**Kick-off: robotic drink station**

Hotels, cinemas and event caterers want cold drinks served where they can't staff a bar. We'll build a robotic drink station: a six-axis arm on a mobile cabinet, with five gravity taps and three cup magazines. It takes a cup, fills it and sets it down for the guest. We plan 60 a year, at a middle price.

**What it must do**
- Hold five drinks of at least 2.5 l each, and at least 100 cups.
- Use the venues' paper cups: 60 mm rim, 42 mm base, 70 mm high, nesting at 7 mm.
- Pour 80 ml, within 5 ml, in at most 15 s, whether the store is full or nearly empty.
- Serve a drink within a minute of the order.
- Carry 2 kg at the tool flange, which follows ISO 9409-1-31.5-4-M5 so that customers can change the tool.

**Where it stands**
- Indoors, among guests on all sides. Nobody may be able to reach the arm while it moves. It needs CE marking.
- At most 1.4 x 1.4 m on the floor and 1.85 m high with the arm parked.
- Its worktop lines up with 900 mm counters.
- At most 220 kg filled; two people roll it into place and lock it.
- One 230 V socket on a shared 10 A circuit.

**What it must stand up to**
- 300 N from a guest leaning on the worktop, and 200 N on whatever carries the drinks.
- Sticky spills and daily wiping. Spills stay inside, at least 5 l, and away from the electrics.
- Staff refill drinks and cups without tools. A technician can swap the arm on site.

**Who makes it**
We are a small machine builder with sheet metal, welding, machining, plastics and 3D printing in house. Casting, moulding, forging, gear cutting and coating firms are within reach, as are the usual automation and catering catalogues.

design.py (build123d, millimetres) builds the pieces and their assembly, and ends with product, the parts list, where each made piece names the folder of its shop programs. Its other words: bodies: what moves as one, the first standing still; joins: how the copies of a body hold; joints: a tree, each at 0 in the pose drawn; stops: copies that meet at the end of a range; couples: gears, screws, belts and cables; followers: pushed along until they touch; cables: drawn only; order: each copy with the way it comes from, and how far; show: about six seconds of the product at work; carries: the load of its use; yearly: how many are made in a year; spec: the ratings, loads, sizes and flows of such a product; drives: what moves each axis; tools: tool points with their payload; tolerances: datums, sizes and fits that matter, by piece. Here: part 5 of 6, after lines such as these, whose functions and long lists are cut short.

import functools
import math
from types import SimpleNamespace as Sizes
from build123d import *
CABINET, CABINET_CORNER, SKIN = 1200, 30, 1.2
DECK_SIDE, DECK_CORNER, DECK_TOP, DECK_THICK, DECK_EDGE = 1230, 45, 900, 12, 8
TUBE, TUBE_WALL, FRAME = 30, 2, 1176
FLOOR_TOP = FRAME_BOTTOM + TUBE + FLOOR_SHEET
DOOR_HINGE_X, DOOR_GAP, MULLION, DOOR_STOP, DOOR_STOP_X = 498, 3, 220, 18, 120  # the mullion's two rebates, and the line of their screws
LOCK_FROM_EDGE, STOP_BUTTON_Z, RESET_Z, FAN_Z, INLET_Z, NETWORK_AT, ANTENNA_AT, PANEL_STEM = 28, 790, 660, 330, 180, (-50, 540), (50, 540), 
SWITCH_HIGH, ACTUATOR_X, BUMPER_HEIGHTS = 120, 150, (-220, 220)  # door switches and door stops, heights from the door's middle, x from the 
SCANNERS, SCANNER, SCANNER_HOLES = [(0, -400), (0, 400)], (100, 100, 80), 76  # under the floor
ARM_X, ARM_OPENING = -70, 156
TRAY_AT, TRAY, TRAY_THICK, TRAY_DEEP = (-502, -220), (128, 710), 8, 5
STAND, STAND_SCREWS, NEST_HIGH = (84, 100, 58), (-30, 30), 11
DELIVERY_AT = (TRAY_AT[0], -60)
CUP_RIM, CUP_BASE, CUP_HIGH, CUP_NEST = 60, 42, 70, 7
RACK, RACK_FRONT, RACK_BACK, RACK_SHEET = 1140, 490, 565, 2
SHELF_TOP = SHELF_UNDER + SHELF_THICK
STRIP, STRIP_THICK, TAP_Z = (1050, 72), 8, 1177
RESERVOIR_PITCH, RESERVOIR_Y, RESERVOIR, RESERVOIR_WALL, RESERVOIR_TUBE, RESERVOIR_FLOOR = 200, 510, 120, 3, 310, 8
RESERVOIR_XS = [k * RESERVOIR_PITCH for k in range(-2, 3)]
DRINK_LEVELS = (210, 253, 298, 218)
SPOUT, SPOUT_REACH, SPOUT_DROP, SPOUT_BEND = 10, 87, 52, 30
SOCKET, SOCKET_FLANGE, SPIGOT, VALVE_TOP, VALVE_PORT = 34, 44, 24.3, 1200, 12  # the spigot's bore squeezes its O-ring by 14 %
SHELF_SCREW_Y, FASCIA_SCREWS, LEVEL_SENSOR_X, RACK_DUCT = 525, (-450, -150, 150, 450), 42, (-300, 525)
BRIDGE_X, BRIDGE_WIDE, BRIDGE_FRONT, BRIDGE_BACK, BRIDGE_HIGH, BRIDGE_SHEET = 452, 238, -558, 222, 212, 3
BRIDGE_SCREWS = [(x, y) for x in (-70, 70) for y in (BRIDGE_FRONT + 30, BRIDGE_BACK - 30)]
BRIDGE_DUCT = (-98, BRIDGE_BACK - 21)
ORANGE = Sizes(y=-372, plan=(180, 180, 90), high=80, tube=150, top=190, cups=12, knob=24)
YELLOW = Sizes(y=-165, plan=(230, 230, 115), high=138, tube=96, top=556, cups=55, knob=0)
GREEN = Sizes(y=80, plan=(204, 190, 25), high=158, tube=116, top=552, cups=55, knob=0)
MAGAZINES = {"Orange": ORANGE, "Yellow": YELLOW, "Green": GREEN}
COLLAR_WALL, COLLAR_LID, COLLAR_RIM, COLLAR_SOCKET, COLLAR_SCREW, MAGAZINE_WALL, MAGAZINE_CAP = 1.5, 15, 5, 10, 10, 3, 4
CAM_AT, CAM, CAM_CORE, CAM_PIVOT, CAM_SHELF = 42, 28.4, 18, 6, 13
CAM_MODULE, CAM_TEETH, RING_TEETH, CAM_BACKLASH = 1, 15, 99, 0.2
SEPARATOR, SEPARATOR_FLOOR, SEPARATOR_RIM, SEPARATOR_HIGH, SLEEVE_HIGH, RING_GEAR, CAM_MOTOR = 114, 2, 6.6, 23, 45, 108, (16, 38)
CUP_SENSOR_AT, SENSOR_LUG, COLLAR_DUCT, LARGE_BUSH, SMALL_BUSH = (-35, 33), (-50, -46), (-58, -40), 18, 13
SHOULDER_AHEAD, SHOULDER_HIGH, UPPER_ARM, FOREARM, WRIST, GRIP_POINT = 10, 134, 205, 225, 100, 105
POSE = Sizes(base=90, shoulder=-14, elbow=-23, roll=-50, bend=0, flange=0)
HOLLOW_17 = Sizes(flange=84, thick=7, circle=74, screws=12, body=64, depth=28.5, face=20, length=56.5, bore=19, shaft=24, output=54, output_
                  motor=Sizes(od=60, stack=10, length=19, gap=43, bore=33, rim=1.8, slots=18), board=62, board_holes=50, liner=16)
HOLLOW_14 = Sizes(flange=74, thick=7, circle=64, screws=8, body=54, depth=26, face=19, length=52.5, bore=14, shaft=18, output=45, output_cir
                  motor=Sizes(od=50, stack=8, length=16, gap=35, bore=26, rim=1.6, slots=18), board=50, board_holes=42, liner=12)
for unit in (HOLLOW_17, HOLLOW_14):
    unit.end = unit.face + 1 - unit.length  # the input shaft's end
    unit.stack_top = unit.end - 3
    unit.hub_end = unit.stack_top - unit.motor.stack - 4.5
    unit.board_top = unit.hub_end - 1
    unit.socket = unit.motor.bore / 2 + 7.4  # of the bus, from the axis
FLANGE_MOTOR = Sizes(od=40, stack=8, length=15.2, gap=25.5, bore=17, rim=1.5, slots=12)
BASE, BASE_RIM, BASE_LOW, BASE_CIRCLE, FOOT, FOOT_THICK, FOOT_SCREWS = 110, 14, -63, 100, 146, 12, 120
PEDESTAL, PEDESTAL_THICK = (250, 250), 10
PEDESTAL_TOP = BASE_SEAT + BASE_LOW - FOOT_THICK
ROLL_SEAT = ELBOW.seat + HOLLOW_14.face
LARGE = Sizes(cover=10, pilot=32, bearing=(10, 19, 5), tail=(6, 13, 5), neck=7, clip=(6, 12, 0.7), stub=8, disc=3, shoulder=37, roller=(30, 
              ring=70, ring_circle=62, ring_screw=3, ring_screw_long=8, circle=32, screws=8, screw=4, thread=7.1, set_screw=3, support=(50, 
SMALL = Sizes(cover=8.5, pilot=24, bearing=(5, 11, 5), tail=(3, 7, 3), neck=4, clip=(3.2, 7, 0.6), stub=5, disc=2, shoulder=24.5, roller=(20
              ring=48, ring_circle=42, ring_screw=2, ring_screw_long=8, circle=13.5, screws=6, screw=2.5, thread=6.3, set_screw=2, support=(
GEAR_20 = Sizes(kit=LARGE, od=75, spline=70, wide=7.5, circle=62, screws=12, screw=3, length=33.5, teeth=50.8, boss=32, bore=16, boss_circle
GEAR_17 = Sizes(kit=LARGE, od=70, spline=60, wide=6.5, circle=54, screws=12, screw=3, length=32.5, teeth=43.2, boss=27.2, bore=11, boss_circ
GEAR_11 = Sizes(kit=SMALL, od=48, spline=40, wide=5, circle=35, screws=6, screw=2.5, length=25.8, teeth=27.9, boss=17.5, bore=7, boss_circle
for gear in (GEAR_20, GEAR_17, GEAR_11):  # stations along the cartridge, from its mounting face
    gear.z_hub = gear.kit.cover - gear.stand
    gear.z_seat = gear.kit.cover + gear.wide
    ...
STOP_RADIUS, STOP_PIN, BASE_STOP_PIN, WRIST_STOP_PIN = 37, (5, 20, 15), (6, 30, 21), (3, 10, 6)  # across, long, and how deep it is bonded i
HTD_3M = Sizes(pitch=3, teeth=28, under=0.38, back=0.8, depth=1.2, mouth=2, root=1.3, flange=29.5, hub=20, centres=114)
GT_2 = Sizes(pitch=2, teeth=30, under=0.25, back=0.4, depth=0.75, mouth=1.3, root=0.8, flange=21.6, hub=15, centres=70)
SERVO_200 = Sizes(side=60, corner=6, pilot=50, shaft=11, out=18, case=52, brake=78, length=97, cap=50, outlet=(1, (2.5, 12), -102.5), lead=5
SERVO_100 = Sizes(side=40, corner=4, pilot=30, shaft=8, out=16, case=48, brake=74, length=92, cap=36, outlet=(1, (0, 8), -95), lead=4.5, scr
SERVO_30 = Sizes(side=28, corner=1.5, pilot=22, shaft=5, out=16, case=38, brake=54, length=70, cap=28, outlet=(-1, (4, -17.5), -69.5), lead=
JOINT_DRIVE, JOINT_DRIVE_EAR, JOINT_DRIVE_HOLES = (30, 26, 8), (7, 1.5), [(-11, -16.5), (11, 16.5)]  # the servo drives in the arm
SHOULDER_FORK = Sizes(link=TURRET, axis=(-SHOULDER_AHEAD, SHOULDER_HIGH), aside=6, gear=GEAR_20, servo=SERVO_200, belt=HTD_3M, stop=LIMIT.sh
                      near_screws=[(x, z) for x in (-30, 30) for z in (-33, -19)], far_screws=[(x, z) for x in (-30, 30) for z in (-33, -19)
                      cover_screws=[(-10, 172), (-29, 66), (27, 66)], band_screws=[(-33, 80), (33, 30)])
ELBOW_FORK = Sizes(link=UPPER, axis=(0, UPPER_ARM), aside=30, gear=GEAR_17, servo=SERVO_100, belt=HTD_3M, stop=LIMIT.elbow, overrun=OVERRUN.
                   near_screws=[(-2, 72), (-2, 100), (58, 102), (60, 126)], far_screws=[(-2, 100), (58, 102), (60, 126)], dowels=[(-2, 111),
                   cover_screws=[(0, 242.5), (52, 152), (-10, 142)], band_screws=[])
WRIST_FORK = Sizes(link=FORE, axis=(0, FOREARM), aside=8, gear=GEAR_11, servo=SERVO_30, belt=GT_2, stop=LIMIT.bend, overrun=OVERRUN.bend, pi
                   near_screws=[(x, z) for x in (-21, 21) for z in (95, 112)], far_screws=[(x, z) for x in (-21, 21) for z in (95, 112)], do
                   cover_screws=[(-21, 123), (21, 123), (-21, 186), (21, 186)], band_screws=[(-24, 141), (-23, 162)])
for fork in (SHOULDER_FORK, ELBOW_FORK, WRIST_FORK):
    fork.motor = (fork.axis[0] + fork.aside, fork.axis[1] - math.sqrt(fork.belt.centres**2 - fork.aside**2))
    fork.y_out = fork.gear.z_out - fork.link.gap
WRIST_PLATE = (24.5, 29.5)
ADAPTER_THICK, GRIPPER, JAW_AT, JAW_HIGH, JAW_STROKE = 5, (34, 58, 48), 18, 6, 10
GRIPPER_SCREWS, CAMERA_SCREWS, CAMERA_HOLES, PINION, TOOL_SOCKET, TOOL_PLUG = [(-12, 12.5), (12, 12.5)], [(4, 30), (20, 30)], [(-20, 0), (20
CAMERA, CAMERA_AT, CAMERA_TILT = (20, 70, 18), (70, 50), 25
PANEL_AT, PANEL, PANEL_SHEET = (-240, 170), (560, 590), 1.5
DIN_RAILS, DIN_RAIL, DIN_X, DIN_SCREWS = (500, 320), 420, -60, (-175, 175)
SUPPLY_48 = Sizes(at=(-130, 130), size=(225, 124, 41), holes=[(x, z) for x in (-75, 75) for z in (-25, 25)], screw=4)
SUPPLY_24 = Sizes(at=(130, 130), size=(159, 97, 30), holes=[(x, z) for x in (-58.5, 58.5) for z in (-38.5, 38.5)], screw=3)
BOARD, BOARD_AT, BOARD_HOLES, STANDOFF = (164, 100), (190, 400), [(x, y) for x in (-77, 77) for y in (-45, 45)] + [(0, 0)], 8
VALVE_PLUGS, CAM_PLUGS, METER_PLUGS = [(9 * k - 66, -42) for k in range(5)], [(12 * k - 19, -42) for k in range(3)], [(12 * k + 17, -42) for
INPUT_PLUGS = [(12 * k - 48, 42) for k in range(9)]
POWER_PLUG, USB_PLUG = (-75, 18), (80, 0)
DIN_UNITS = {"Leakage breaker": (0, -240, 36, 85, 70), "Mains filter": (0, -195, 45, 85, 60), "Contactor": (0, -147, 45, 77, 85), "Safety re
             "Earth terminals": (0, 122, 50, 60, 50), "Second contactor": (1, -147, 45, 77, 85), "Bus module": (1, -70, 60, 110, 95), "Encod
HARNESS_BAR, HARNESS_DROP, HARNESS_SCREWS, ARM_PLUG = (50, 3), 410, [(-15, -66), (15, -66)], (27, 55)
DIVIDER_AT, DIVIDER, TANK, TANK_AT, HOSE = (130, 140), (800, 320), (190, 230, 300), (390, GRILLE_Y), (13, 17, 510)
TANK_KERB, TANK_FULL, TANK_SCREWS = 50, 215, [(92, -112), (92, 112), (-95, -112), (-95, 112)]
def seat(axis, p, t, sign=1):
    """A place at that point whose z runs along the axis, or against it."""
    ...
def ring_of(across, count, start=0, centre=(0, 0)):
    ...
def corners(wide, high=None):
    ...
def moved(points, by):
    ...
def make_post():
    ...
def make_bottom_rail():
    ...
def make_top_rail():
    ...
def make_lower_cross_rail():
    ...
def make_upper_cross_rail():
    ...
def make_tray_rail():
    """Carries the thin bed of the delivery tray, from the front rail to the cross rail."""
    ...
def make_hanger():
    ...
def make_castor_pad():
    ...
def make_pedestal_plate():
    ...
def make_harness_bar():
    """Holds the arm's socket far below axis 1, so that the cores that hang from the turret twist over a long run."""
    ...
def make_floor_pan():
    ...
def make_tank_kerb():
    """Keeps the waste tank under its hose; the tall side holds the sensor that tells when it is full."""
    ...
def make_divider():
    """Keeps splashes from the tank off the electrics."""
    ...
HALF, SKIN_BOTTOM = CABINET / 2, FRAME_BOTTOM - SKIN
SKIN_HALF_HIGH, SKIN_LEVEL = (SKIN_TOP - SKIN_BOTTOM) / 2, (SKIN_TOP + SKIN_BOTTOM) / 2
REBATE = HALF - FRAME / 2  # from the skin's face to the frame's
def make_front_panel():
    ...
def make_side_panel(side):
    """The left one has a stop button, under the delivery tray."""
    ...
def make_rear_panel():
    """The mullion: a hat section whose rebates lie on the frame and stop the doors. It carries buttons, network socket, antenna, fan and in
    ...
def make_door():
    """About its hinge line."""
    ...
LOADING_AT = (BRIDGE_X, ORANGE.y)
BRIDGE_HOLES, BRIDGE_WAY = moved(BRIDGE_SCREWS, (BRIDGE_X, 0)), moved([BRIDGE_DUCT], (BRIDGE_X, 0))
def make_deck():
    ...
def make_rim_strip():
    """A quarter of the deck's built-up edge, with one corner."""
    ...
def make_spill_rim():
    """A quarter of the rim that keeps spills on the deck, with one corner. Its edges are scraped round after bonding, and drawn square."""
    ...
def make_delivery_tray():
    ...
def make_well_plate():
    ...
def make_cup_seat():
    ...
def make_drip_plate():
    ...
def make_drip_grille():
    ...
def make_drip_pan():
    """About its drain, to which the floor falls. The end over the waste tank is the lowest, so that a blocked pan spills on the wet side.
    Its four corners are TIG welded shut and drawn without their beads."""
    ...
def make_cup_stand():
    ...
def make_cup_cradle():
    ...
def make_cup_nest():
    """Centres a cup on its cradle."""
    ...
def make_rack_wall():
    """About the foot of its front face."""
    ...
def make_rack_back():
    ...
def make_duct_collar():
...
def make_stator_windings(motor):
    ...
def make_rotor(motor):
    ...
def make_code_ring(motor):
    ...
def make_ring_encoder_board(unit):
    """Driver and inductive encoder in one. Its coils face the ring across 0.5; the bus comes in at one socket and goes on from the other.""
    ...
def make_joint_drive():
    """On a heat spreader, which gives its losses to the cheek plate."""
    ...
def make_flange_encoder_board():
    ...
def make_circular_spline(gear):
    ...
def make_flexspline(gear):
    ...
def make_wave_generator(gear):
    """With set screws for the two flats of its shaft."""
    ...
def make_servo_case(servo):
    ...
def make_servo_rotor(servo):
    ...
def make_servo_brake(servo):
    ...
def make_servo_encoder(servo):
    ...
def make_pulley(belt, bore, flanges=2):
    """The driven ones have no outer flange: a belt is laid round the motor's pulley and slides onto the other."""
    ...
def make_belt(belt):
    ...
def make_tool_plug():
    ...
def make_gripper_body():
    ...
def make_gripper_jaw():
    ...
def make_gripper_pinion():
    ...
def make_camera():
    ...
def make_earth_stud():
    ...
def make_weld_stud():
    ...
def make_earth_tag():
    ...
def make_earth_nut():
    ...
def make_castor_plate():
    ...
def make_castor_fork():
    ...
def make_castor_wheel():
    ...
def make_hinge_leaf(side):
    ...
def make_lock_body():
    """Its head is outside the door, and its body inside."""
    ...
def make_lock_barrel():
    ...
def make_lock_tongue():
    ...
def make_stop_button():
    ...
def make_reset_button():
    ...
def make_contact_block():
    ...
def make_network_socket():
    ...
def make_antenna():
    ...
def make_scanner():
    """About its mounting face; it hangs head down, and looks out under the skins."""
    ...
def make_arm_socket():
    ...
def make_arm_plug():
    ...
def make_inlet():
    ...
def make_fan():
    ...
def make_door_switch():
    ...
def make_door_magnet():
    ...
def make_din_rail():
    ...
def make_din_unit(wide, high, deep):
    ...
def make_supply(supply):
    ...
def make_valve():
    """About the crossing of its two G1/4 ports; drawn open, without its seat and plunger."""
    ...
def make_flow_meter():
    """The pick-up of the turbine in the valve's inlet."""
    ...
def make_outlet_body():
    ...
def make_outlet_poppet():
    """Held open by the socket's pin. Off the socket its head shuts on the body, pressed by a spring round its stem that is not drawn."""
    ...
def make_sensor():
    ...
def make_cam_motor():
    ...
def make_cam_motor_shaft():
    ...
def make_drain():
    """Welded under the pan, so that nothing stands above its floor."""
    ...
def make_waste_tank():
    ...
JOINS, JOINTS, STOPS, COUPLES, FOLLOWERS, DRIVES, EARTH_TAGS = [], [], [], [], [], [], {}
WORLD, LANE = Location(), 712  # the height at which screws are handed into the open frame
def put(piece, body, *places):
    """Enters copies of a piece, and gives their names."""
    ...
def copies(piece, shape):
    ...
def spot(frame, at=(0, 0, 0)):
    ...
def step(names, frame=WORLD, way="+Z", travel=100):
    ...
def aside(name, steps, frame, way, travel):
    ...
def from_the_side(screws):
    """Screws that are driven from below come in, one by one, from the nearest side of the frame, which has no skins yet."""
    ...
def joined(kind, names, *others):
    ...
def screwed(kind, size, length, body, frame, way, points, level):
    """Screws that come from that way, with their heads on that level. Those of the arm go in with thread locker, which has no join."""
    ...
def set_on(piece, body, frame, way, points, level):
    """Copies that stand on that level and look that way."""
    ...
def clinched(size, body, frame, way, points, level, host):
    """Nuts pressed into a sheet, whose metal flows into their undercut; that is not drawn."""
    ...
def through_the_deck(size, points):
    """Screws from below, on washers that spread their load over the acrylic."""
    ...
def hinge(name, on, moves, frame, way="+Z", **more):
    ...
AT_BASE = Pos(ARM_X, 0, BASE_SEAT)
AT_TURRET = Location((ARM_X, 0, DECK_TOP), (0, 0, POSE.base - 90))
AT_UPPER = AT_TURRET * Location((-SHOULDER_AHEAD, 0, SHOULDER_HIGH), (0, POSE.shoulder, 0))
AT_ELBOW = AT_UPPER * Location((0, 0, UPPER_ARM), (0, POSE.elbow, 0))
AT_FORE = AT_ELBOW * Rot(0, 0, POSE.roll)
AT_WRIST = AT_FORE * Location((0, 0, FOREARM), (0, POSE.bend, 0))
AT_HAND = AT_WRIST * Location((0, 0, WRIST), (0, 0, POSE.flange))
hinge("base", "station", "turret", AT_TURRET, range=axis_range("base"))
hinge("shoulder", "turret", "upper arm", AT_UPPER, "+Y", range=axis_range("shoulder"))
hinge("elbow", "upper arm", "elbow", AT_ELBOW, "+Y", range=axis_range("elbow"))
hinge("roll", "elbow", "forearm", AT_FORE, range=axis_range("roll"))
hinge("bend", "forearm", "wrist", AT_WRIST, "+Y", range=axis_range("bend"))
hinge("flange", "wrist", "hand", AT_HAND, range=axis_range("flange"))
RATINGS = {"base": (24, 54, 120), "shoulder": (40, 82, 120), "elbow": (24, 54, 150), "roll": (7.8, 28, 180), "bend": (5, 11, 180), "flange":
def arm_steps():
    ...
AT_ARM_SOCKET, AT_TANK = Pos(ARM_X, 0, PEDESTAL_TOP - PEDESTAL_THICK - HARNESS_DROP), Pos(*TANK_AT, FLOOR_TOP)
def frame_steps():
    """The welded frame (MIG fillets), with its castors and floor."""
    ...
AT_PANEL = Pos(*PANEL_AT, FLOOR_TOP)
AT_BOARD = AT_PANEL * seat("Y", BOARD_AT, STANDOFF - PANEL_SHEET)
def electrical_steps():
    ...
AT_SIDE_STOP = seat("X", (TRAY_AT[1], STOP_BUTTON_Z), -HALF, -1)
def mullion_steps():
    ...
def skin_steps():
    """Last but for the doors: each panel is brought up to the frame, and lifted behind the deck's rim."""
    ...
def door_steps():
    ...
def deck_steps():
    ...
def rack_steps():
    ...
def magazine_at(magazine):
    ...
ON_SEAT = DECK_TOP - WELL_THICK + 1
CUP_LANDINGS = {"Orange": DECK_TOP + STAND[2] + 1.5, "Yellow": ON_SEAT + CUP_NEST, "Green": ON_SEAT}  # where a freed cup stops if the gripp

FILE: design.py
def bridge_steps():
    body, foot = "station", Pos(BRIDGE_X, 0, DECK_TOP)
    bridge = joined("glue", put("Bridge", body, foot), "Well plate-1")  # bedded in silicone, like the rack
    cheeks = joined("weld", put("Bridge cheek", body, *[foot * Pos(x, 0, 0) for x in (BRIDGE_INNER, -BRIDGE_WIDE / 2)]), bridge[0])  # TIG, ground flush
    steps, filling = [step(bridge), clinched(5, body, foot, "+Z", BRIDGE_SCREWS, BRIDGE_SHEET, bridge[0]), step(cheeks[:1], WORLD, "+X", 20), step(cheeks[1:], WORLD, "-X", 20)], []
    steps += [step(joined("weld", put(f"{name} collar", body, magazine_at(magazine)), bridge[0]), travel=20) for name, magazine in MAGAZINES.items()]  # TIG stitches, inside
    steps += [{"put": joined("snap", put("Cable bush 18x3", body, foot * Pos(*BRIDGE_DUCT, BRIDGE_SHEET)), bridge[0]), "path": [[0, 0, 15], [0, -60, 0], [-120, 0, 0]]},
              {"put": joined("glue", put("Duct collar", body, foot * Pos(*BRIDGE_DUCT, BRIDGE_SHEET)), bridge[0]), "path": [[0, 0, 15], [0, -60, 0], [-120, 0, 0]]},
              step(joined("snap", put("Cable bush 13x3", body, *[magazine_at(m) * Pos(*COLLAR_DUCT, 0) for m in MAGAZINES.values()]), bridge[0]), travel=180)]
    for name, magazine in MAGAZINES.items():
        at, ring_body, sight, (outer, inner) = magazine_at(magazine), f"{name.lower()} ring", [(0, CUP_SENSOR_AT[1])], SENSOR_LUG
        ring, cams, places = put("Separator ring", ring_body, at), [], [at * Rot(0, 0, turn) * Pos(CAM_AT, 0, 0) for turn in CAM_ANGLES]
        hinge(ring_body, body, ring_body, at)
        for k, cam_at in enumerate(places, 1):
            joint = f"{name.lower()} cam {k}"
            cams += put("Separator cam", joint, cam_at)
            hinge(joint, body, joint, cam_at)
            COUPLES.append({"follows": ring_body, "drive": joint, "ratio": CAM_TEETH / RING_TEETH, "between": ring + cams} if k == 1 else
                           {"follows": joint, "drive": ring_body, "ratio": RING_TEETH / CAM_TEETH, "between": cams[-1:] + ring})
        first, motor_at, frame = f"{name.lower()} cam 1", places[0] * Pos(0, 0, SEPARATOR_HIGH), put("Separator frame", body, at)
        motor = put("Cam motor", body, motor_at) + joined("glue", put("Cam motor shaft", first, motor_at), cams[0])
        DRIVES.append({"joint": first, "by": motor, "rated": 0.1, "peak": 0.3, "speed": 360})
        separator = [step(frame), step(motor, travel=50), screwed("Cap", 2, 6, body, motor_at, "-Z", CAM_MOTOR_HOLES, -3), step(set_on("Sensor nut", body, at, "+X", sight, inner), travel=30),
                     step(set_on("Cup sensor", body, at, "-X", sight, CUP_SENSOR_AT[0]), WORLD, "-X", 40), step(set_on("Sensor nut", body, at, "-X", sight, outer), WORLD, "-X", 30)]
        steps += [step(put("Separator base", body, at), travel=180), step(ring, travel=180), step(cams, travel=180)]
        lid = put(f"{name} collar lid", body, at * Pos(0, 0, magazine.high))
        wall = joined("glue", put(f"{name} magazine", body, at * Pos(0, 0, magazine.high - COLLAR_SOCKET)), lid[0])
        steps += [*aside(f"{name} separator", separator, WORLD, "+Z", 180), screwed("Tapping", 4.2, 13, body, at, "-Z", SEPARATOR_SCREWS, -BRIDGE_SHEET),
                  step(lid, travel=30), *[screwed("Button", 3, 8, body, at, way, [(0, magazine.high - COLLAR_SCREW)], int(way[0] + "1") * magazine.plan[0] / 2) for way in ("-X", "+X")]]
        foot_at, cup = at * Pos(0, 0, CAM_SHELF + 2 - CUP_HIGH), f"{name.lower()} cup"
        lowest, stack = put("Lowest cup", cup, foot_at), put("Short cup stack" if magazine is ORANGE else "Tall cup stack", body, foot_at * Pos(0, 0, CUP_NEST))
        JOINTS.append({"name": cup, "type": "slide", "on": body, "moves": cup, "at": spot(at, (0, 0, CAM_SHELF)), "axis": [0, 0, -1], "range": [-0.1, foot_at.position.Z - CUP_LANDINGS[name]], "after": {first: 200}, "holds_by": "load"})
        FOLLOWERS.append({"joint": cup, "between": lowest + cams, "pushed": True})
        cap_at = at * Pos(0, 0, magazine.top - MAGAZINE_CAP)
        cap = joined("rests", put(f"{name} cap", body, cap_at), wall[0])
        guide = joined("rests", put("Short cup guide" if magazine is ORANGE else "Tall cup guide", body, at * Pos(0, 0, SLEEVE_HIGH)), frame[0])
        funnel = joined("glue", put(f"{name} funnel", body, at * Pos(0, 0, SLEEVE_HIGH + guide_length(magazine))), guide[0])
        filling += [step(wall, travel=20), *aside(f"{name} guide", [step(guide), step(funnel, travel=20)], WORLD, "+Z", magazine.top), *[step(cups, travel=magazine.top + 80) for cups in (lowest, stack)], step(cap, travel=20)]
        if magazine.knob:
            filling.append(step(joined("glue", put("Cap knob", body, cap_at * Pos(0, 0, MAGAZINE_CAP)), cap[0]), travel=15))
    cups = joined("rests", put("Cup", body, Pos(*DELIVERY_AT, DECK_TOP - TRAY_DEEP + STAND[2] + 1.5)), "Cup cradle-1")
    cups += joined("rests", put("Cup", body, Pos(BRIDGE_X, YELLOW.y, ON_SEAT)), "Cup seat-1")
    return [step(cups, travel=30), *aside("bridge", steps, WORLD, "+Z", 250), *through_the_deck(5, BRIDGE_HOLES), *filling]


ORDER = [*frame_steps(), *electrical_steps(), *mullion_steps(), *deck_steps(), *aside("arm", arm_steps(), WORLD, "+Z", 200),
         *from_the_side(screwed("Cap", 8, 20, "station", Pos(ARM_X, 0, PEDESTAL_TOP), "-Z", corners(FOOT_SCREWS), -PEDESTAL_THICK)),
         {"put": put("Arm plug", "station", AT_ARM_SOCKET), "path": [[0, 0, 20], [-HALF, 0, 0]]}, *rack_steps(), *bridge_steps(), *skin_steps(), *door_steps()]


# ================================================================ cables
# A cable of several cores ends on one terminal, and the ties that gather the runs are left off
CABLES = []


def along(body, frame, *points):
    return [(body, (frame * Pos(*p)).position) for p in points]


def cable(across, colour, *runs):
    """A cable along straight runs, with bends of three diameters' radius at their corners."""
    course, through = [corner for run in runs for corner in run], []
    ways = [(b[1] - a[1]).normalized() for a, b in zip(course, course[1:])]
    for k, (body, corner) in enumerate(course):
        came, goes = ways[max(k - 1, 0)], ways[min(k, len(ways) - 1)]
        reach = (3 * across + 0.3) * math.tan(math.acos(min(came.dot(goes), 1)) / 2)
        for place, way in ((corner - came * reach, came), (corner + goes * reach, goes)):
            if not through or math.dist(place, through[-1][1]) > 0.8:
                through.append([body, [round(v, 2) for v in place], [round(v, 4) for v in way]])
    CABLES.append({"d": across, "finish": f"{colour} rubber", "through": through})


def cabinet(*points):
    return along("station", WORLD, *points)


def on_plate(x, y, z):
    return tuple((AT_PANEL * Pos(x, y, z)).position)


def terminal(unit, k, side):
    """Terminal k in the upper (1) or lower (-1) row of a unit on the rails."""
    rail, x, wide, high, deep = DIN_UNITS[unit]
    return on_plate(x + 10 * k - 5 * (wide // 10 - 1), deep - 20, DIN_RAILS[rail] + side * (high / 2 - 7))


def supply_terminal(supply, k):
    return on_plate(supply.at[0] + supply.size[0] / 2 - 8, 18, supply.at[1] + 11 * (k - 3))


def board_plug(at, high=8):
    return tuple((AT_BOARD * Pos(*at, 1.6 + high)).position)


def patch(across, colour, start, end, lane, *between):
    """Between two terminals, in a plane in front of the electrical plate."""
    y = PANEL_AT[1] + lane
    cable(across, colour, cabinet(start, (start[0], y, start[2]), *[(x, y, z) for x, z in between], (end[0], y, end[2]), end))


def cabinet_wiring():
    for k, colour in enumerate(("brown", "blue")):
        breaker = terminal("Leakage breaker", 2 * k, 1)
        patch(2.5, colour, (7 - 14 * k, HALF - 28, INLET_Z), breaker, 150 + 4 * k, (-512 - 4 * k, INLET_Z), (-512 - 4 * k, 690 + 4 * k), (breaker[0], 690 + 4 * k))
        patch(2.5, colour, terminal("Leakage breaker", 2 * k, -1), terminal("Mains filter", k, -1), 75 + 4 * k)
        for n, supply in enumerate((SUPPLY_48, SUPPLY_24)):
            patch(2.5, colour, terminal("Mains filter", k + 2 * n, 1), supply_terminal(supply, k), 110 + 4 * k + 8 * n)
    for k, colour in enumerate(("red", "black")):
        patch(3, colour, supply_terminal(SUPPLY_48, 5 + k), terminal("Second contactor", k, -1), 126 + 4 * k)
        patch(3, colour, terminal("Second contactor", k, 1), terminal("Contactor", k, -1), 92 + 4 * k)
        patch(3, colour, terminal("Contactor", k, 1), terminal("Bus module", k, 1), 134 + 4 * k)
        patch(2, colour, supply_terminal(SUPPLY_24, 6) if k else terminal("Safety relay", 3, -1), board_plug((POWER_PLUG[0], POWER_PLUG[1] - 5 * k), 10), 47 if k else 128)
        patch(2, colour, supply_terminal(SUPPLY_24, 3 + k), terminal("Controller", 11 + k, -1), 82 + 3 * k)
        patch(2, colour, terminal("Controller", 3 + k, -1), terminal("Safety relay", k, -1), 122 + 3 * k)
        patch(1.5, colour, terminal("Encoder battery", k, 1), terminal("Controller", 1 + k, -1), 82 + 3 * k)
        patch(1.5, colour, (4 * k - 52, HALF - SKIN - 25, FAN_Z - 40), supply_terminal(SUPPLY_24, 3 + k), 60 + 3 * k)
    patch(2, "red", supply_terminal(SUPPLY_24, 5), terminal("Safety relay", 2, -1), 131)
    (x, y, z), (u, v, w), lane = terminal("Controller", 9, -1), board_plug(USB_PLUG, 4), PANEL_AT[1] + 92
    cable(3, "black", cabinet((x, y, z), (x, lane, z), (u + 25, lane, w), (u + 25, v, w), (u, v, w)))
    for k, (x, z) in enumerate((NETWORK_AT, ANTENNA_AT)):
        patch(4, "blue", (x, HALF - PANEL_STEM, z), terminal("Controller", 10 + 2 * k, 1), 200 + 6 * k)


def safety_wiring():
    relay = lambda k, side=1: terminal("Safety relay", k, side)

    def into_relay(colour, k, lane, *course):
        x, y, z = relay(k)
        cable(4, colour, cabinet(*course, (course[-1][0], PANEL_AT[1] + lane, course[-1][2]), (x, PANEL_AT[1] + lane, z), (x, y, z)))

    for k, colour in enumerate(("red", "black")):  # the two coils
        patch(2, colour, relay(k), terminal("Contactor", 2 + k, 1), 122 + 3 * k)
        patch(2, colour, relay(4 + k, -1), terminal("Second contactor", 2 + k, 1), 142 + 3 * k)
    mirrors = [relay(6, -1), terminal("Contactor", 2, -1), terminal("Contactor", 3, -1), terminal("Second contactor", 2, -1), terminal("Second contactor", 3, -1), relay(7, -1)]
    for k in range(3):
        patch(1.5, "white", mirrors[2 * k], mirrors[2 * k + 1], 148 + 3 * k)
    patch(3, "grey", relay(6), terminal("Controller", 0, 1), 122)
    stop = spot(AT_SIDE_STOP, (0, 0, -47))
    into_relay("grey", 2, 170, (0, HALF - 47, STOP_BUTTON_Z))
    into_relay("grey", 2, 176, stop, (stop[0] + 20, *stop[1:]))
    into_relay("grey", 3, 164, (0, HALF - 47, RESET_Z))
    for side, (x, y) in zip((-1, 1), SCANNERS):
        into_relay("yellow", 4, 187 + 3 * side, (side * (DOOR_STOP_X + 20), FRAME / 2 - 14, SKIN_LEVEL + side * SWITCH_HIGH))
        into_relay("yellow", 5, 199 + 3 * side, (x, y, FLOOR_TOP + 10.5), (x, y, FLOOR_TOP + 50), (95 + 5 * side, y, FLOOR_TOP + 50))


def earth_wiring():
    tag = lambda host, lift=0: tuple((EARTH_TAGS[host][1] * Pos(0, 0, lift)).position)
    lower = [((0, HALF - 28, INLET_Z - 12), 146), (tag("Electrical plate-1"), 142), (supply_terminal(SUPPLY_48, 2), 138), (supply_terminal(SUPPLY_24, 2), 134), (tag("Rear panel-1"), 158)]
    for k, (end, lane) in enumerate(lower):
        patch(2.5, "green", terminal("Earth terminals", k, -1), end, lane)
    for k, (host, lane) in enumerate((("Delivery panel-1", 195), ("Upper cross rail-2", 100), ("Front panel-1", 104), ("Side panel-1", 108))):
        patch(2.5, "green", terminal("Earth terminals", k, 1), tag(host), lane)
    patch(2.5, "green", terminal("Earth terminals", 4, 1), terminal("Mains filter", 2, -1), 120)
    for panel, door in (("Side panel-1", "Door-1"), ("Delivery panel-1", "Door-2")):  # a slack loop across the hinge
        sag = (Vector(tag(panel, 30)) + Vector(tag(door, 30))) / 2 - Vector(0, 0, 70)
        cable(2.5, "green", cabinet(tag(panel), tag(panel, 30), tuple(sag)), along(EARTH_TAGS[door][0], WORLD, tag(door, 30), tag(door)))


def down_to_board(duct, plug, level):
    """From a duct in the deck to a plug of the station board."""
    x, y, z = board_plug(plug)
    lane = y + (40 if plug[1] < 0 else 50)
    return cabinet((*duct, level), (x, lane, level), (x, lane, z), (x, y, z))


POLES = (("red", -1.25), ("black", 1.25))  # the two leads of a valve, and their pins in its plug


def rack_wiring():
    for k, x in enumerate(RESERVOIR_XS):
        leads = [(1.5, colour, (x + pin, RESERVOIR_Y + 32, TAP_Z - 15), *moved([VALVE_PLUGS[k]], (pin, 0))) for colour, pin in POLES]
        leads += [(3, "grey", (x + LEVEL_SENSOR_X, RESERVOIR_Y, SHELF_TOP - 38.5), INPUT_PLUGS[k]), (2.5, "blue", (x - 21, RESERVOIR_Y, TAP_Z - 5), METER_PLUGS[k])]
        for n, (across, colour, start, plug) in enumerate(leads):
            duct, level = ring_of(11.6, 15, 0, RACK_DUCT)[3 * k + n] if n < 3 else ring_of(5, 5, 0, RACK_DUCT)[k], TAP_Z - 45 - 12 * k - 3 * n
            cable(across, colour, cabinet(start, (*start[:2], level), (*duct, level)), down_to_board(duct, plug, 740 + 12 * k + 3 * n))
    x, y, z = spot(AT_TANK, (-TANK[0] / 2 - 38.5, 0, TANK_FULL))
    cable(3, "grey", cabinet((x, y, z), (x - 25, y, z)), down_to_board((x - 25, y), INPUT_PLUGS[8], FLOOR_TOP + DIVIDER[1] + 10))


def bridge_wiring():
    (x, z), (u, v), top = CUP_SENSOR_AT, CAM_CENTRES[0], SEPARATOR_HIGH + CAM_MOTOR[1] - 5
    holes_at = ring_of(6.4, 3, 0, COLLAR_DUCT) + [COLLAR_DUCT]
    ducts = ring_of(12.4, 9, 0, BRIDGE_WAY[0]), ring_of(4, 3, 0, BRIDGE_WAY[0])
    for k, magazine in enumerate(MAGAZINES.values()):
        leads = [(1.5, [(u - 7.5, v + pin, top), (u - 20, v + pin, top)], *moved([CAM_PLUGS[k]], (pin, 0))) for pin in (-2.5, 0, 2.5)]
        leads.append((2.5, [(x - 38, 0, z), (x - 47, 0, z), (x - 47, -22, z)], INPUT_PLUGS[5 + k]))
        for n, (across, start, plug) in enumerate(leads):
            hole, duct, level = holes_at[n], ducts[0][3 * k + n] if n < 3 else ducts[1][k], -14 - 2 * n
            inside = along("station", magazine_at(magazine), *start, (*hole, start[-1][2]), (*hole, level), (-108 + 3 * k, hole[1] + 30, level))
            cable(across, "white", inside, cabinet((*duct, DECK_TOP + BRIDGE_HIGH + level)), down_to_board(duct, plug, 712 + 14 * k + 3 * n))


BUS = [(2.2, "red", -1.8, -1.8), (2.2, "black", -1.8, 1.8), (3, "yellow", 1.8, -1.8), (3, "purple", 1.8, 1.8)]  # across, colour and lane


def drive_face(fork, side):
    """The height of a servo drive's upper or lower row of sockets."""
    return fork.drive[1] + side * JOINT_DRIVE[1] / 2


def bus_wiring():
    """Four runs of loose, fine-stranded ETFE cores go from driver to driver. They cross each joint along its axis, where they twist round each other, and end in plugs, so each link comes off alone."""
    sources = [terminal("Bus module", 0, -1), terminal("Bus module", 1, -1), terminal("Safety relay", 7, 1), terminal("Controller", 0, -1)]
    plug, roll_socket, loop = ARM_PLUG[1], ROLL_SEAT - HOLLOW_14.board_top + 5, ELBOW_PLATE + ROLL_LINER + 10.5
    for k, ((across, colour, a, b), (x, y, z)) in enumerate(zip(BUS, sources)):
        lane, side, low = PANEL_AT[1] + 158 + 4 * k, 64 + 4 * k, -50 - 4 * k
        level, branch = AT_ARM_SOCKET.position.Z + low, a - HOLLOW_17.socket
        cable(across, colour, cabinet((x, y, z), (x, lane, z), (side, lane, level), (side, b, level)), along("station", AT_ARM_SOCKET, (a, b, low), (a, b, -15)))
        cable(across, colour, along("station", AT_ARM_SOCKET, (a - 7.5, b, plug), (a - 7.5, b, plug + 30), (branch, b, plug + 150)), along("station", AT_BASE, (branch, b, HOLLOW_17.board_top - 5)))
        cable(across, colour, along("station", AT_ARM_SOCKET, (a, b, plug)), along("turret", AT_TURRET, (a, b, -21 - b), (8.8 + a, 58 + b, -21 - b), (8.8 + a, 58 + b, drive_face(SHOULDER_FORK, -1))))
        cable(across, colour, along("turret", AT_TURRET, (a - 4, 58 + b, drive_face(SHOULDER_FORK, 1)), (a - SHOULDER_AHEAD, 58 + b, SHOULDER_HIGH + b)),
              along("upper arm", AT_UPPER, (a, 34.8 + b, b), (a, 34.8 + b, 62 - b), (7 + a, 54 + b, 88 - b), (7 + a, 54 + b, 104), (20 + a, 54 + b, 118), (20 + a, 54 + b, drive_face(ELBOW_FORK, -1))))
        cable(across, colour, along("upper arm", AT_UPPER, (14 + a, 54 + b, drive_face(ELBOW_FORK, 1)), (a, 54 + b, UPPER_ARM + b)),
              along("elbow", AT_ELBOW, (a, 33.4 + b, b), (a, 33.4 + b, 39 + b), (a, b, 39 + b), (a, b, ELBOW_PLATE + 5)),
              along("forearm", AT_FORE, (a, b, loop + a), (-HOLLOW_14.socket - a, b, loop + a), (-HOLLOW_14.socket - a, b, roll_socket)))
        cable(across, colour, along("forearm", AT_FORE, (b, HOLLOW_14.socket - a, roll_socket), (b, HOLLOW_14.socket - a, loop + a), (b, 40.6 + a, loop + a), (b, 40.6 + a, drive_face(WRIST_FORK, 1))))


def motor_wiring():
    for body, frame, unit in (("station", AT_BASE, HOLLOW_17), ("forearm", AT_FORE * seat("Z", (0, 0), ROLL_SEAT, -1), HOLLOW_14)):  # the phases of a frameless stator end on the driver board below it
        for colour, angle in (("red", 172), ("yellow", 180), ("blue", 188)):
            (x, y), = ring_of(unit.motor.od - unit.motor.rim, 1, angle)
            cable(1.4, colour, along(body, frame, (x, y, unit.stack_top - unit.motor.stack), (x, y, unit.board_top)))
    for body, frame, fork in (("turret", AT_TURRET, SHOULDER_FORK), ("upper arm", AT_UPPER, ELBOW_FORK), ("forearm", AT_FORE, WRIST_FORK)):  # a servo's own leads go straight to its drive
        way, at, depth = fork.servo.outlet
        (x, z), y = moved([at], fork.motor)[0], -fork.link.gap - depth
        cable(fork.servo.lead, "orange", along(body, frame, (x, y, z), (x, y, drive_face(fork, -way))))
    to_wrist = lambda x, lane, y=40.5: along("forearm", AT_FORE, (x, y, drive_face(WRIST_FORK, 1)), (x, y, 195), (lane, y, FOREARM + 1))
    cable(3.3, "orange", to_wrist(-9, -0.8), along("wrist", AT_WRIST, (1, 24, 13), (1, 22, 20), (1, 17, WRIST_PLATE[1])))
    cable(2, "grey", to_wrist(-14, -3.8, 43), along("wrist", AT_WRIST, (-1.7, 24, 13), (-2, 23, 27.9), (-2, 9.5, 27.9)))  # the flange's encoder
    notch, (x, z), face = WRIST_NOTCH[0] - 0.6, TOOL_SOCKET, -GRIPPER[1] / 2 - TOOL_PLUG
    slack = [(39, 24, 97.5), (44, -4, 97.5), (24, -40, 90), (16, -54, 36), (-12, -56, 36)]  # enough to wind a turn either way round the flange
    cable(3, "white", to_wrist(-12.5, 2.8), along("wrist", AT_WRIST, (12.5, 23.2, 4), (19.7, 20, 9.3), (notch, notch, 24), (notch, notch, 97.5), *slack), along("hand", AT_HAND, (x, face - 14, z), (x, face, z)))
    end = tuple((CAMERA_PLACE * Pos(CAMERA[0] / 2 - GRIPPER[0] / 2, -CAMERA[1] / 2, 0)).position)
    cable(3, "black", along("hand", AT_HAND, (end[0], GRIPPER[1] / 2, end[2] - 4), end))  # gripper to camera


cabinet_wiring()
safety_wiring()
earth_wiring()
rack_wiring()
bridge_wiring()
bus_wiring()
motor_wiring()


def level_hand(x, y, z, way):
    """The six axes that put the grip point there, with the hand level and pointing that way, and so the cup upright."""
    tool = Vector(1, 0, 0).rotate(Axis.Z, way)
    wrist = Vector(x - ARM_X, y, z - DECK_TOP - SHOULDER_HIGH) - tool * (WRIST + GRIP_POINT)
    out, base = math.hypot(wrist.X, wrist.Y) - SHOULDER_AHEAD, math.degrees(math.atan2(-wrist.X, wrist.Y))
    fold = math.acos((out**2 + wrist.Z**2 - UPPER_ARM**2 - FOREARM**2) / (2 * UPPER_ARM * FOREARM))
    shoulder, elbow = math.degrees(math.atan2(FOREARM * math.sin(fold), UPPER_ARM + FOREARM * math.cos(fold)) - math.atan2(out, wrist.Z)), -math.degrees(fold)
    tool, up = [v.rotate(Axis.Z, 90 - base).rotate(Axis.Y, -shoulder - elbow) for v in (tool, Vector(0, 0, 1))]
    roll = math.degrees(math.atan(tool.Y / tool.X))
    bend = math.degrees(math.atan2(tool.rotate(Axis.Z, -roll).X, tool.Z))
    up = up.rotate(Axis.Z, -roll).rotate(Axis.Y, -bend)
    return base, shoulder, elbow, roll, bend, math.degrees(math.atan2(up.Y, up.X))


def ahead(toward, z, radius=None):
    """On the line from axis 1 to a place, with the hand pointing along it."""
    way = math.degrees(math.atan2(toward[1], toward[0] - ARM_X))
    return *(ring_of(2 * radius, 1, way, (ARM_X, 0))[0] if radius else toward), z, way


SHOW, AXES = [], [tuple(vars(POSE).values())]


def go(*places):
    """From place to place, each as fast as its slowest axis allows."""
    for place in places:
        AXES.append(level_hand(*place))
        seconds = max(abs(new - old) / speed for new, old, (_, _, speed) in zip(AXES[-1], AXES[-2], RATINGS.values()))
        SHOW.append({"move": {name: round(angle - start, 1) for (name, start), angle in zip(vars(POSE).items(), AXES[-1])}, "seconds": max(math.ceil(10 * seconds), 2) / 10})


FOLDED, CATCH, CLEAR_OF_STACK, CARRY, SET_DOWN, ON_CUP = 386, 1058, 1022, 1085, 935, 8.8
TAP, SERVED = (RESERVOIR_XS[3], RACK_FRONT - STRIP_THICK - TAP_NOSE + 4 - SPOUT_REACH), (TRAY_AT[0], -250)
TO_STACK = [ahead(LOADING_AT, CLEAR_OF_STACK, radius) for radius in (FOLDED, 500, 590, None)]
TO_TAP = [(246, 221, CARRY, 35), (200, 270, CARRY, 53), (180, 290, CARRY, 72), (TAP[0], TAP[1] - 70, CARRY, 90), (*TAP, CARRY, 90)]
go(ahead((ARM_X - 100, 30), CARRY, FOLDED), ahead(TO_TAP[0], CLEAR_OF_STACK, FOLDED), *TO_STACK)
SHOW.append({"move": {"jaw": ON_CUP}, "seconds": 0.3})
go(ahead(LOADING_AT, CATCH))
SHOW.append({"move": {"orange cam 1": 360}, "seconds": 1})
go(*TO_STACK[::-1], ahead(TO_TAP[0], CLEAR_OF_STACK, FOLDED), *TO_TAP, *TO_TAP[-2::-1], ahead(SERVED, CARRY, FOLDED), ahead(SERVED, CLEAR_OF_STACK), ahead(SERVED, SET_DOWN))
SHOW.append({"move": {"jaw": 0}, "seconds": 0.3})

if __name__ == "__main__":
    assembly = Compound(children=[
        *copies("Post", make_post()),  # Post
        *copies("Bottom rail", make_bottom_rail()),  # Bottom rail
        *copies("Top rail", make_top_rail()),  # Top rail
        *copies("Lower cross rail", make_lower_cross_rail()),  # Lower cross rail
        *copies("Upper cross rail", make_upper_cross_rail()),  # Upper cross rail
        *copies("Tray rail", make_tray_rail()),  # Tray rail

        *copies("Hanger", make_hanger()),  # Hanger
        *copies("Castor pad", make_castor_pad()),  # Castor pad
        *copies("Pedestal plate", make_pedestal_plate()),  # Pedestal plate
        *copies("Floor pan", make_floor_pan()),  # Floor pan
        *copies("Divider", make_divider()),  # Divider
        *copies("Electrical plate", make_electrical_plate()),  # Electrical plate
        *copies("Plate stay", make_plate_stay()),  # Plate stay
        *copies("Harness bar", make_harness_bar()),  # Harness bar
        *copies("Tank kerb", make_tank_kerb()),  # Tank kerb
        *copies("Base foot", make_base_foot()),  # Base foot
        *copies("Front panel", make_front_panel()),  # Front panel
        *copies("Side panel", make_side_panel(1)),  # Side panel
        *copies("Delivery panel", make_side_panel(-1)),  # Delivery panel
        *copies("Rear panel", make_rear_panel()),  # Rear panel
        *copies("Door", make_door()),  # Door
        *copies("Rack wall", make_rack_wall()),  # Rack wall
        *copies("Rack back", make_rack_back()),  # Rack back
        *copies("Bridge", make_bridge()),  # Bridge
        *copies("Bridge cheek", make_bridge_cheek()),  # Bridge cheek
        *copies("Deck", make_deck()),  # Deck
        *copies("Rim strip", make_rim_strip()),  # Rim strip
        *copies("Spill rim", make_spill_rim()),  # Spill rim
        *copies("Rack shelf", make_rack_shelf()),  # Rack shelf
        *copies("Fascia", make_fascia()),  # Fascia
        *copies("Delivery tray", make_delivery_tray()),  # Delivery tray
        *copies("Well plate", make_well_plate()),  # Well plate
        *copies("Fascia panel", make_fascia_panel()),  # Fascia panel
        *copies("Tap strip", make_tap_strip()),  # Tap strip
        *copies("Reservoir tube", make_reservoir_tube()),  # Reservoir tube
        *copies("Reservoir base", make_reservoir_base()),  # Reservoir base
        *copies("Cup seat", make_cup_seat()),  # Cup seat
        *copies("Finger pad", make_finger_pad()),  # Finger pad
        *copies("Drip plate", make_drip_plate()),  # Drip plate
        *copies("Drip grille", make_drip_grille()),  # Drip grille
        *copies("Drip pan", make_drip_pan()),  # Drip pan
        *copies("Cup cradle", make_cup_cradle()),  # Cup cradle
        *copies("Tool flange", make_tool_flange()),  # Tool flange
        *copies("Base liner", make_liner(HOLLOW_17, BASE_LINER)),  # Base liner
        *copies("Roll liner", make_liner(HOLLOW_14, ROLL_LINER)),  # Roll liner
        *copies("Reservoir cap", make_reservoir_cap()),  # Reservoir cap
        *copies("Tap spout", make_tap_spout()),  # Tap spout
        *copies("Tap shank", make_tap_shank()),  # Tap shank
        *copies("Reservoir socket", make_reservoir_socket()),  # Reservoir socket
        *copies("Socket pin", make_socket_pin()),  # Socket pin
        *copies("Cap knob", make_cap_knob()),  # Cap knob
        *copies("Orange magazine", make_magazine_tube(ORANGE)),  # Orange magazine
        *copies("Orange cap", make_magazine_cap(ORANGE)),  # Orange cap
        *copies("Orange collar", make_collar(ORANGE)),  # Orange collar
        *copies("Orange collar lid", make_collar_lid(ORANGE)),  # Orange collar lid
        *copies("Yellow magazine", make_magazine_tube(YELLOW)),  # Yellow magazine
        *copies("Yellow cap", make_magazine_cap(YELLOW)),  # Yellow cap
        *copies("Yellow collar", make_collar(YELLOW)),  # Yellow collar
        *copies("Yellow collar lid", make_collar_lid(YELLOW)),  # Yellow collar lid
        *copies("Green magazine", make_magazine_tube(GREEN)),  # Green magazine
        *copies("Green cap", make_magazine_cap(GREEN)),  # Green cap
        *copies("Green collar", make_collar(GREEN)),  # Green collar
        *copies("Green collar lid", make_collar_lid(GREEN)),  # Green collar lid
        *copies("Short cup guide", make_cup_guide(ORANGE)),  # Short cup guide
        *copies("Tall cup guide", make_cup_guide(GREEN)),  # Tall cup guide
        *copies("Orange funnel", make_cup_funnel(ORANGE)),  # Orange funnel
        *copies("Yellow funnel", make_cup_funnel(YELLOW)),  # Yellow funnel
        *copies("Green funnel", make_cup_funnel(GREEN)),  # Green funnel
        *copies("Separator base", make_separator_base()),  # Separator base
        *copies("Separator ring", make_separator_ring()),  # Separator ring
        *copies("Separator frame", make_separator_frame()),  # Separator frame
        *copies("Separator cam", make_separator_cam()),  # Separator cam
        *copies("Wrist cable guide", make_wrist_cable_guide()),  # Wrist cable guide
        *copies("Duct collar", make_duct_collar()),  # Duct collar
        *copies("Cup stand", make_cup_stand()),  # Cup stand
        *copies("Cup nest", make_cup_nest()),  # Cup nest
        *copies("Arm well", make_arm_well()),  # Arm well
        *copies("Turret skirt", make_turret_skirt()),  # Turret skirt
        *copies("Turret band", make_turret_band()),  # Turret band
        *copies("Upper arm band", make_upper_arm_band()),  # Upper arm band
        *copies("Upper arm root cover", make_upper_arm_root_cover()),  # Upper arm root cover
        *copies("Forearm band", make_forearm_band()),  # Forearm band
        *copies("Wrist shell", make_wrist_shell()),  # Wrist shell
        *copies("Turret near cover", make_turret_cover(-1)),  # Turret near cover
        *copies("Turret far cover", make_turret_cover(1)),  # Turret far cover
        *copies("Upper arm near cover", make_upper_arm_cover(-1)),  # Upper arm near cover
        *copies("Upper arm far cover", make_upper_arm_cover(1)),  # Upper arm far cover
        *copies("Elbow near cover", make_elbow_cover(-1)),  # Elbow near cover
        *copies("Elbow far cover", make_elbow_cover(1)),  # Elbow far cover
        *copies("Forearm near cover", make_forearm_cover(-1)),  # Forearm near cover
        *copies("Forearm far cover", make_forearm_cover(1)),  # Forearm far cover
        *copies("Turret floor", make_turret_floor()),  # Turret floor
        *copies("Upper arm core", make_upper_arm_core()),  # Upper arm core
        *copies("Elbow core", make_elbow_core()),  # Elbow core
        *copies("Forearm core", make_forearm_core()),  # Forearm core
        *copies("Gripper adapter", make_gripper_adapter()),  # Gripper adapter
        *copies("Finger", make_finger()),  # Finger
        *copies("Base rotor hub", make_rotor_hub(HOLLOW_17)),  # Base rotor hub
        *copies("Roll rotor hub", make_rotor_hub(HOLLOW_14)),  # Roll rotor hub
        *copies("Flange rotor hub", make_flange_rotor_hub()),  # Flange rotor hub
        *copies("Turret near plate", make_turret_near_plate()),  # Turret near plate
        *copies("Turret far plate", make_turret_far_plate()),  # Turret far plate
        *copies("Upper arm near plate", make_upper_arm_near_plate()),  # Upper arm near plate
        *copies("Upper arm far plate", make_upper_arm_far_plate()),  # Upper arm far plate
        *copies("Forearm near plate", make_forearm_near_plate()),  # Forearm near plate
        *copies("Forearm far plate", make_forearm_far_plate()),  # Forearm far plate
        *copies("Base housing", make_base_housing()),  # Base housing
        *copies("Stop block", make_stop_block()),  # Stop block
        *copies("Wrist core", make_wrist_core()),  # Wrist core
        *copies("Camera bracket", make_camera_bracket()),  # Camera bracket
        *copies("Flange motor housing", make_flange_motor_housing()),  # Flange motor housing
        *copies("Large bearing ring", make_bearing_ring(LARGE)),  # Large bearing ring
        *copies("Small bearing ring", make_bearing_ring(SMALL)),  # Small bearing ring
        *copies("Input cover 20", make_input_cover(GEAR_20)),  # Input cover 20
        *copies("Input cover 17", make_input_cover(GEAR_17)),  # Input cover 17
        *copies("Input cover 11", make_input_cover(GEAR_11)),  # Input cover 11
        *copies("Gear housing 20", make_gear_housing(GEAR_20)),  # Gear housing 20
        *copies("Gear housing 17", make_gear_housing(GEAR_17)),  # Gear housing 17
        *copies("Gear housing 11", make_gear_housing(GEAR_11)),  # Gear housing 11
        *copies("Output hub 20", make_output_hub(GEAR_20)),  # Output hub 20
        *copies("Output hub 17", make_output_hub(GEAR_17)),  # Output hub 17
        *copies("Output hub 11", make_output_hub(GEAR_11)),  # Output hub 11
        *copies("Washer ring 20", make_washer_ring(GEAR_20)),  # Washer ring 20
        *copies("Washer ring 17", make_washer_ring(GEAR_17)),  # Washer ring 17
        *copies("Washer ring 11", make_washer_ring(GEAR_11)),  # Washer ring 11
        *copies("Input shaft 20", make_input_shaft(GEAR_20)),  # Input shaft 20
        *copies("Input shaft 17", make_input_shaft(GEAR_17)),  # Input shaft 17
        *copies("Input shaft 11", make_input_shaft(GEAR_11)),  # Input shaft 11
        *copies("Clamp disc 20", make_clamp_disc(GEAR_20)),  # Clamp disc 20
        *copies("Clamp disc 17", make_clamp_disc(GEAR_17)),  # Clamp disc 17
        *copies("Clamp disc 11", make_clamp_disc(GEAR_11)),  # Clamp disc 11
        *copies("Station board", make_station_board()),  # Station board
        *copies("Base reducer housing", make_hollow_housing(HOLLOW_17)),  # Base reducer housing
        *copies("Base reducer output", make_hollow_output(HOLLOW_17)),  # Base reducer output
        *copies("Base reducer input", make_hollow_input(HOLLOW_17)),  # Base reducer input
        *copies("Base encoder ring", make_code_ring(HOLLOW_17.motor)),  # Base encoder ring
        *copies("Base encoder board", make_ring_encoder_board(HOLLOW_17)),  # Base encoder board
        *copies("Roll reducer housing", make_hollow_housing(HOLLOW_14)),  # Roll reducer housing
        *copies("Roll reducer output", make_hollow_output(HOLLOW_14)),  # Roll reducer output
        *copies("Roll reducer input", make_hollow_input(HOLLOW_14)),  # Roll reducer input
        *copies("Roll encoder ring", make_code_ring(HOLLOW_14.motor)),  # Roll encoder ring
        *copies("Roll encoder board", make_ring_encoder_board(HOLLOW_14)),  # Roll encoder board
        *copies("Base stator", make_stator_stack(HOLLOW_17.motor)),  # Base stator
        *copies("Base windings", make_stator_windings(HOLLOW_17.motor)),  # Base windings
        *copies("Base rotor", make_rotor(HOLLOW_17.motor)),  # Base rotor
        *copies("Roll stator", make_stator_stack(HOLLOW_14.motor)),  # Roll stator
        *copies("Roll windings", make_stator_windings(HOLLOW_14.motor)),  # Roll windings
        *copies("Roll rotor", make_rotor(HOLLOW_14.motor)),  # Roll rotor
        *copies("Flange stator", make_stator_stack(FLANGE_MOTOR)),  # Flange stator
        *copies("Flange windings", make_stator_windings(FLANGE_MOTOR)),  # Flange windings
        *copies("Flange rotor", make_rotor(FLANGE_MOTOR)),  # Flange rotor
        *copies("Shoulder circular spline", make_circular_spline(GEAR_20)),  # Shoulder circular spline
        *copies("Shoulder flexspline", make_flexspline(GEAR_20)),  # Shoulder flexspline
        *copies("Shoulder wave generator", make_wave_generator(GEAR_20)),  # Shoulder wave generator
        *copies("Elbow circular spline", make_circular_spline(GEAR_17)),  # Elbow circular spline
        *copies("Elbow flexspline", make_flexspline(GEAR_17)),  # Elbow flexspline
        *copies("Elbow wave generator", make_wave_generator(GEAR_17)),  # Elbow wave generator
        *copies("Bend circular spline", make_circular_spline(GEAR_11)),  # Bend circular spline
        *copies("Bend flexspline", make_flexspline(GEAR_11)),  # Bend flexspline
        *copies("Bend wave generator", make_wave_generator(GEAR_11)),  # Bend wave generator
        *copies("Flange circular spline", make_circular_spline(GEAR_11)),  # Flange circular spline
        *copies("Flange flexspline", make_flexspline(GEAR_11)),  # Flange flexspline
        *copies("Flange wave generator", make_wave_generator(GEAR_11)),  # Flange wave generator
        *copies("Shoulder motor", make_servo_case(SERVO_200)),  # Shoulder motor
        *copies("Shoulder motor rotor", make_servo_rotor(SERVO_200)),  # Shoulder motor rotor
        *copies("Shoulder brake", make_servo_brake(SERVO_200)),  # Shoulder brake
        *copies("Shoulder encoder", make_servo_encoder(SERVO_200)),  # Shoulder encoder
        *copies("Elbow motor", make_servo_case(SERVO_100)),  # Elbow motor
        *copies("Elbow motor rotor", make_servo_rotor(SERVO_100)),  # Elbow motor rotor
        *copies("Elbow brake", make_servo_brake(SERVO_100)),  # Elbow brake
        *copies("Elbow encoder", make_servo_encoder(SERVO_100)),  # Elbow encoder
        *copies("Bend motor", make_servo_case(SERVO_30)),  # Bend motor
        *copies("Bend motor rotor", make_servo_rotor(SERVO_30)),  # Bend motor rotor
        *copies("Bend brake", make_servo_brake(SERVO_30)),  # Bend brake
        *copies("Bend encoder", make_servo_encoder(SERVO_30)),  # Bend encoder
        *copies("Large crossed roller outer ring", make_race(LARGE.roller, True, 0.4)),  # Large crossed roller outer ring
        *copies("Large support bearing outer ring", make_race(LARGE.support, True)),  # Large support bearing outer ring
        *copies("Large input bearing outer ring", make_race(LARGE.bearing, True)),  # Large input bearing outer ring
        *copies("Large tail bearing outer ring", make_race(LARGE.tail, True)),  # Large tail bearing outer ring
        *copies("Large crossed roller inner ring", make_race(LARGE.roller, False, 0.4)),  # Large crossed roller inner ring
        *copies("Large support bearing inner ring", make_race(LARGE.support, False)),  # Large support bearing inner ring
        *copies("Large input bearing inner ring", make_race(LARGE.bearing, False)),  # Large input bearing inner ring
        *copies("Large tail bearing inner ring", make_race(LARGE.tail, False)),  # Large tail bearing inner ring
        *copies("Large clip", make_e_clip(*LARGE.clip)),  # Large clip
        *copies("Large lip seal", make_ring(LARGE.flange, LARGE.seal, 0, 4)),  # Large lip seal
        *copies("Small crossed roller outer ring", make_race(SMALL.roller, True, 0.4)),  # Small crossed roller outer ring
        *copies("Small support bearing outer ring", make_race(SMALL.support, True)),  # Small support bearing outer ring
        *copies("Small input bearing outer ring", make_race(SMALL.bearing, True)),  # Small input bearing outer ring
        *copies("Small tail bearing outer ring", make_race(SMALL.tail, True)),  # Small tail bearing outer ring
        *copies("Small crossed roller inner ring", make_race(SMALL.roller, False, 0.4)),  # Small crossed roller inner ring
        *copies("Small support bearing inner ring", make_race(SMALL.support, False)),  # Small support bearing inner ring
        *copies("Small input bearing inner ring", make_race(SMALL.bearing, False)),  # Small input bearing inner ring
        *copies("Small tail bearing inner ring", make_race(SMALL.tail, False)),  # Small tail bearing inner ring
        *copies("Small clip", make_e_clip(*SMALL.clip)),  # Small clip
        *copies("Small lip seal", make_ring(SMALL.flange, SMALL.seal, 0, 4)),  # Small lip seal
        *copies("Pulley 28T bore 11", make_pulley(HTD_3M, 11)),  # Pulley 28T bore 11
        *copies("Pulley 28T bore 8", make_pulley(HTD_3M, 8)),  # Pulley 28T bore 8
        *copies("Pulley 30T bore 5", make_pulley(GT_2, 5)),  # Pulley 30T bore 5
        *copies("Open pulley 28T bore 8", make_pulley(HTD_3M, 8, 1)),  # Open pulley 28T bore 8
        *copies("Open pulley 30T bore 5", make_pulley(GT_2, 5, 1)),  # Open pulley 30T bore 5
        *copies("Belt 312", make_belt(HTD_3M)),  # Belt 312
        *copies("Belt 200", make_belt(GT_2)),  # Belt 200
        *copies("Stop pin 5x20", make_ring(0, STOP_PIN[0], 0, STOP_PIN[1])),  # Stop pin 5x20
        *copies("Stop pin 6x30", make_ring(0, BASE_STOP_PIN[0], 0, BASE_STOP_PIN[1])),  # Stop pin 6x30
        *copies("Stop pin 3x10", make_ring(0, WRIST_STOP_PIN[0], 0, WRIST_STOP_PIN[1])),  # Stop pin 3x10
        *copies("Servo drive", make_joint_drive()),  # Servo drive
        *copies("Wrist drive", make_joint_drive()),  # Wrist drive
        *copies("Arm socket", make_arm_socket()),  # Arm socket
        *copies("Arm socket nut", make_ring(20, 26, 0, 5)),  # Arm socket nut
        *copies("Arm plug", make_arm_plug()),  # Arm plug
        *copies("Well gasket", make_well_gasket()),  # Well gasket
        *copies("Flange encoder magnet", make_ring(0, 6, 0, 2.5)),  # Flange encoder magnet
        *copies("Flange encoder board", make_flange_encoder_board()),  # Flange encoder board
        *copies("Tool plug", make_tool_plug()),  # Tool plug
        *copies("Gripper body", make_gripper_body()),  # Gripper body
        *copies("Gripper jaw", make_gripper_jaw()),  # Gripper jaw
        *copies("Gripper pinion", make_gripper_pinion()),  # Gripper pinion
        *copies("Camera", make_camera()),  # Camera
        *copies("Castor plate", make_castor_plate()),  # Castor plate
        *copies("Castor fork", make_castor_fork()),  # Castor fork
        *copies("Castor wheel", make_castor_wheel()),  # Castor wheel
        *copies("Hinge frame leaf", make_hinge_leaf(1)),  # Hinge frame leaf
        *copies("Hinge door leaf", make_hinge_leaf(-1)),  # Hinge door leaf
        *copies("Lock body", make_lock_body()),  # Lock body
        *copies("Lock barrel", make_lock_barrel()),  # Lock barrel
        *copies("Lock tongue", make_lock_tongue()),  # Lock tongue
        *copies("Lock nut", make_ring(19, 25, 0, 5)),  # Lock nut
        *copies("Stop button", make_stop_button()),  # Stop button
        *copies("Reset button", make_reset_button()),  # Reset button
        *copies("Stop contacts", make_contact_block()),  # Stop contacts
        *copies("Reset contacts", make_contact_block()),  # Reset contacts
        *copies("Inlet", make_inlet()),  # Inlet
        *copies("Fan", make_fan()),  # Fan
        *copies("Door switch", make_door_switch()),  # Door switch
        *copies("Door magnet", make_door_magnet()),  # Door magnet
        *copies("Door bumper", make_ring(0, 10, 0, REBATE - 2 * SKIN)),  # Door bumper
        *copies("Scanner", make_scanner()),  # Scanner
        *copies("Network socket", make_network_socket()),  # Network socket
        *copies("Antenna", make_antenna()),  # Antenna
        *copies("Panel nut", make_ring(22, 29, 0, 5)),  # Panel nut
        *copies("DIN rail", make_din_rail()),  # DIN rail
        *copies("Leakage breaker", make_din_unit(*DIN_UNITS["Leakage breaker"][2:])),  # Leakage breaker
        *copies("Mains filter", make_din_unit(*DIN_UNITS["Mains filter"][2:])),  # Mains filter
        *copies("Contactor", make_din_unit(*DIN_UNITS["Contactor"][2:])),  # Contactor
        *copies("Safety relay", make_din_unit(*DIN_UNITS["Safety relay"][2:])),  # Safety relay
        *copies("Controller", make_din_unit(*DIN_UNITS["Controller"][2:])),  # Controller
        *copies("Second contactor", make_din_unit(*DIN_UNITS["Second contactor"][2:])),  # Second contactor
        *copies("Bus module", make_din_unit(*DIN_UNITS["Bus module"][2:])),  # Bus module
        *copies("Encoder battery", make_din_unit(*DIN_UNITS["Encoder battery"][2:])),  # Encoder battery
        *copies("Earth terminals", make_din_unit(*DIN_UNITS["Earth terminals"][2:])),  # Earth terminals
        *copies("Supply 48 V", make_supply(SUPPLY_48)),  # Supply 48 V
        *copies("Supply 24 V", make_supply(SUPPLY_24)),  # Supply 24 V
        *copies("Standoff", make_ring(3, 4.2, 0, STANDOFF)),  # Standoff
        *copies("Earth stud", make_earth_stud()),  # Earth stud
        *copies("Weld stud", make_weld_stud()),  # Weld stud
        *copies("Earth tag", make_earth_tag()),  # Earth tag
        *copies("Earth washer", make_ring(4.3, 8, 0, 0.5)),  # Earth washer
        *copies("Earth nut", make_earth_nut()),  # Earth nut
        *copies("Clinch nut M3", make_clinch_nut(3)),  # Clinch nut M3
        *copies("Clinch nut M4", make_clinch_nut(4)),  # Clinch nut M4
        *copies("Clinch nut M5", make_clinch_nut(5)),  # Clinch nut M5
        *copies("Large washer M4", make_large_washer(4)),  # Large washer M4
        *copies("Large washer M5", make_large_washer(5)),  # Large washer M5
        *copies("Cable bush 18x2", make_cable_bush(LARGE_BUSH, RACK_SHEET)),  # Cable bush 18x2
        *copies("Cable bush 18x3", make_cable_bush(LARGE_BUSH, BRIDGE_SHEET)),  # Cable bush 18x3
        *copies("Cable bush 13x3", make_cable_bush(SMALL_BUSH, BRIDGE_SHEET)),  # Cable bush 13x3
        *copies("Insert", make_ring(4, 5, -5, 0)),  # Insert
        *copies("Shelf insert", make_ring(4, 5, -8, 0)),  # Shelf insert
        *copies("Valve", make_valve()),  # Valve
        *copies("Flow meter", make_flow_meter()),  # Flow meter
        *copies("Outlet body", make_outlet_body()),  # Outlet body
        *copies("Outlet poppet", make_outlet_poppet()),  # Outlet poppet
        *copies("Socket seal", make_ring(SOCKET, SOCKET_FLANGE, 0, 1.2)),  # Socket seal
        *copies("Reservoir seal", make_o_ring(20, 2.5)),  # Reservoir seal
        *copies("Spout seal", make_o_ring(SPOUT, 1.5)),  # Spout seal
        *copies("Port seal", make_ring(7, 11.4, 0, 2.5)),  # Port seal
        *copies("Sensor nut", make_ring(12, 17, 0, 4)),  # Sensor nut
        *copies("Level sensor", make_sensor()),  # Level sensor
        *copies("Cup sensor", make_sensor()),  # Cup sensor
        *copies("Cam motor", make_cam_motor()),  # Cam motor
        *copies("Cam motor shaft", make_cam_motor_shaft()),  # Cam motor shaft
        *copies("Drain", make_drain()),  # Drain
        *copies("Drain hose", make_ring(*HOSE[:2], -HOSE[2], 0)),  # Drain hose
        *copies("Hose clip", make_ring(HOSE[1] - 0.6, HOSE[1] + 0.6, 0, 6)),  # Hose clip
        *copies("Waste tank", make_waste_tank()),  # Waste tank
        *copies("Cup", make_cup()),  # Cup
        *copies("Lowest cup", make_cup()),  # Lowest cup
        *copies("Short cup stack", make_cup_stack(ORANGE.cups)),  # Short cup stack
        *copies("Tall cup stack", make_cup_stack(YELLOW.cups)),  # Tall cup stack
        *copies("Cherry drink", make_drink(DRINK_LEVELS[0])),  # Cherry drink
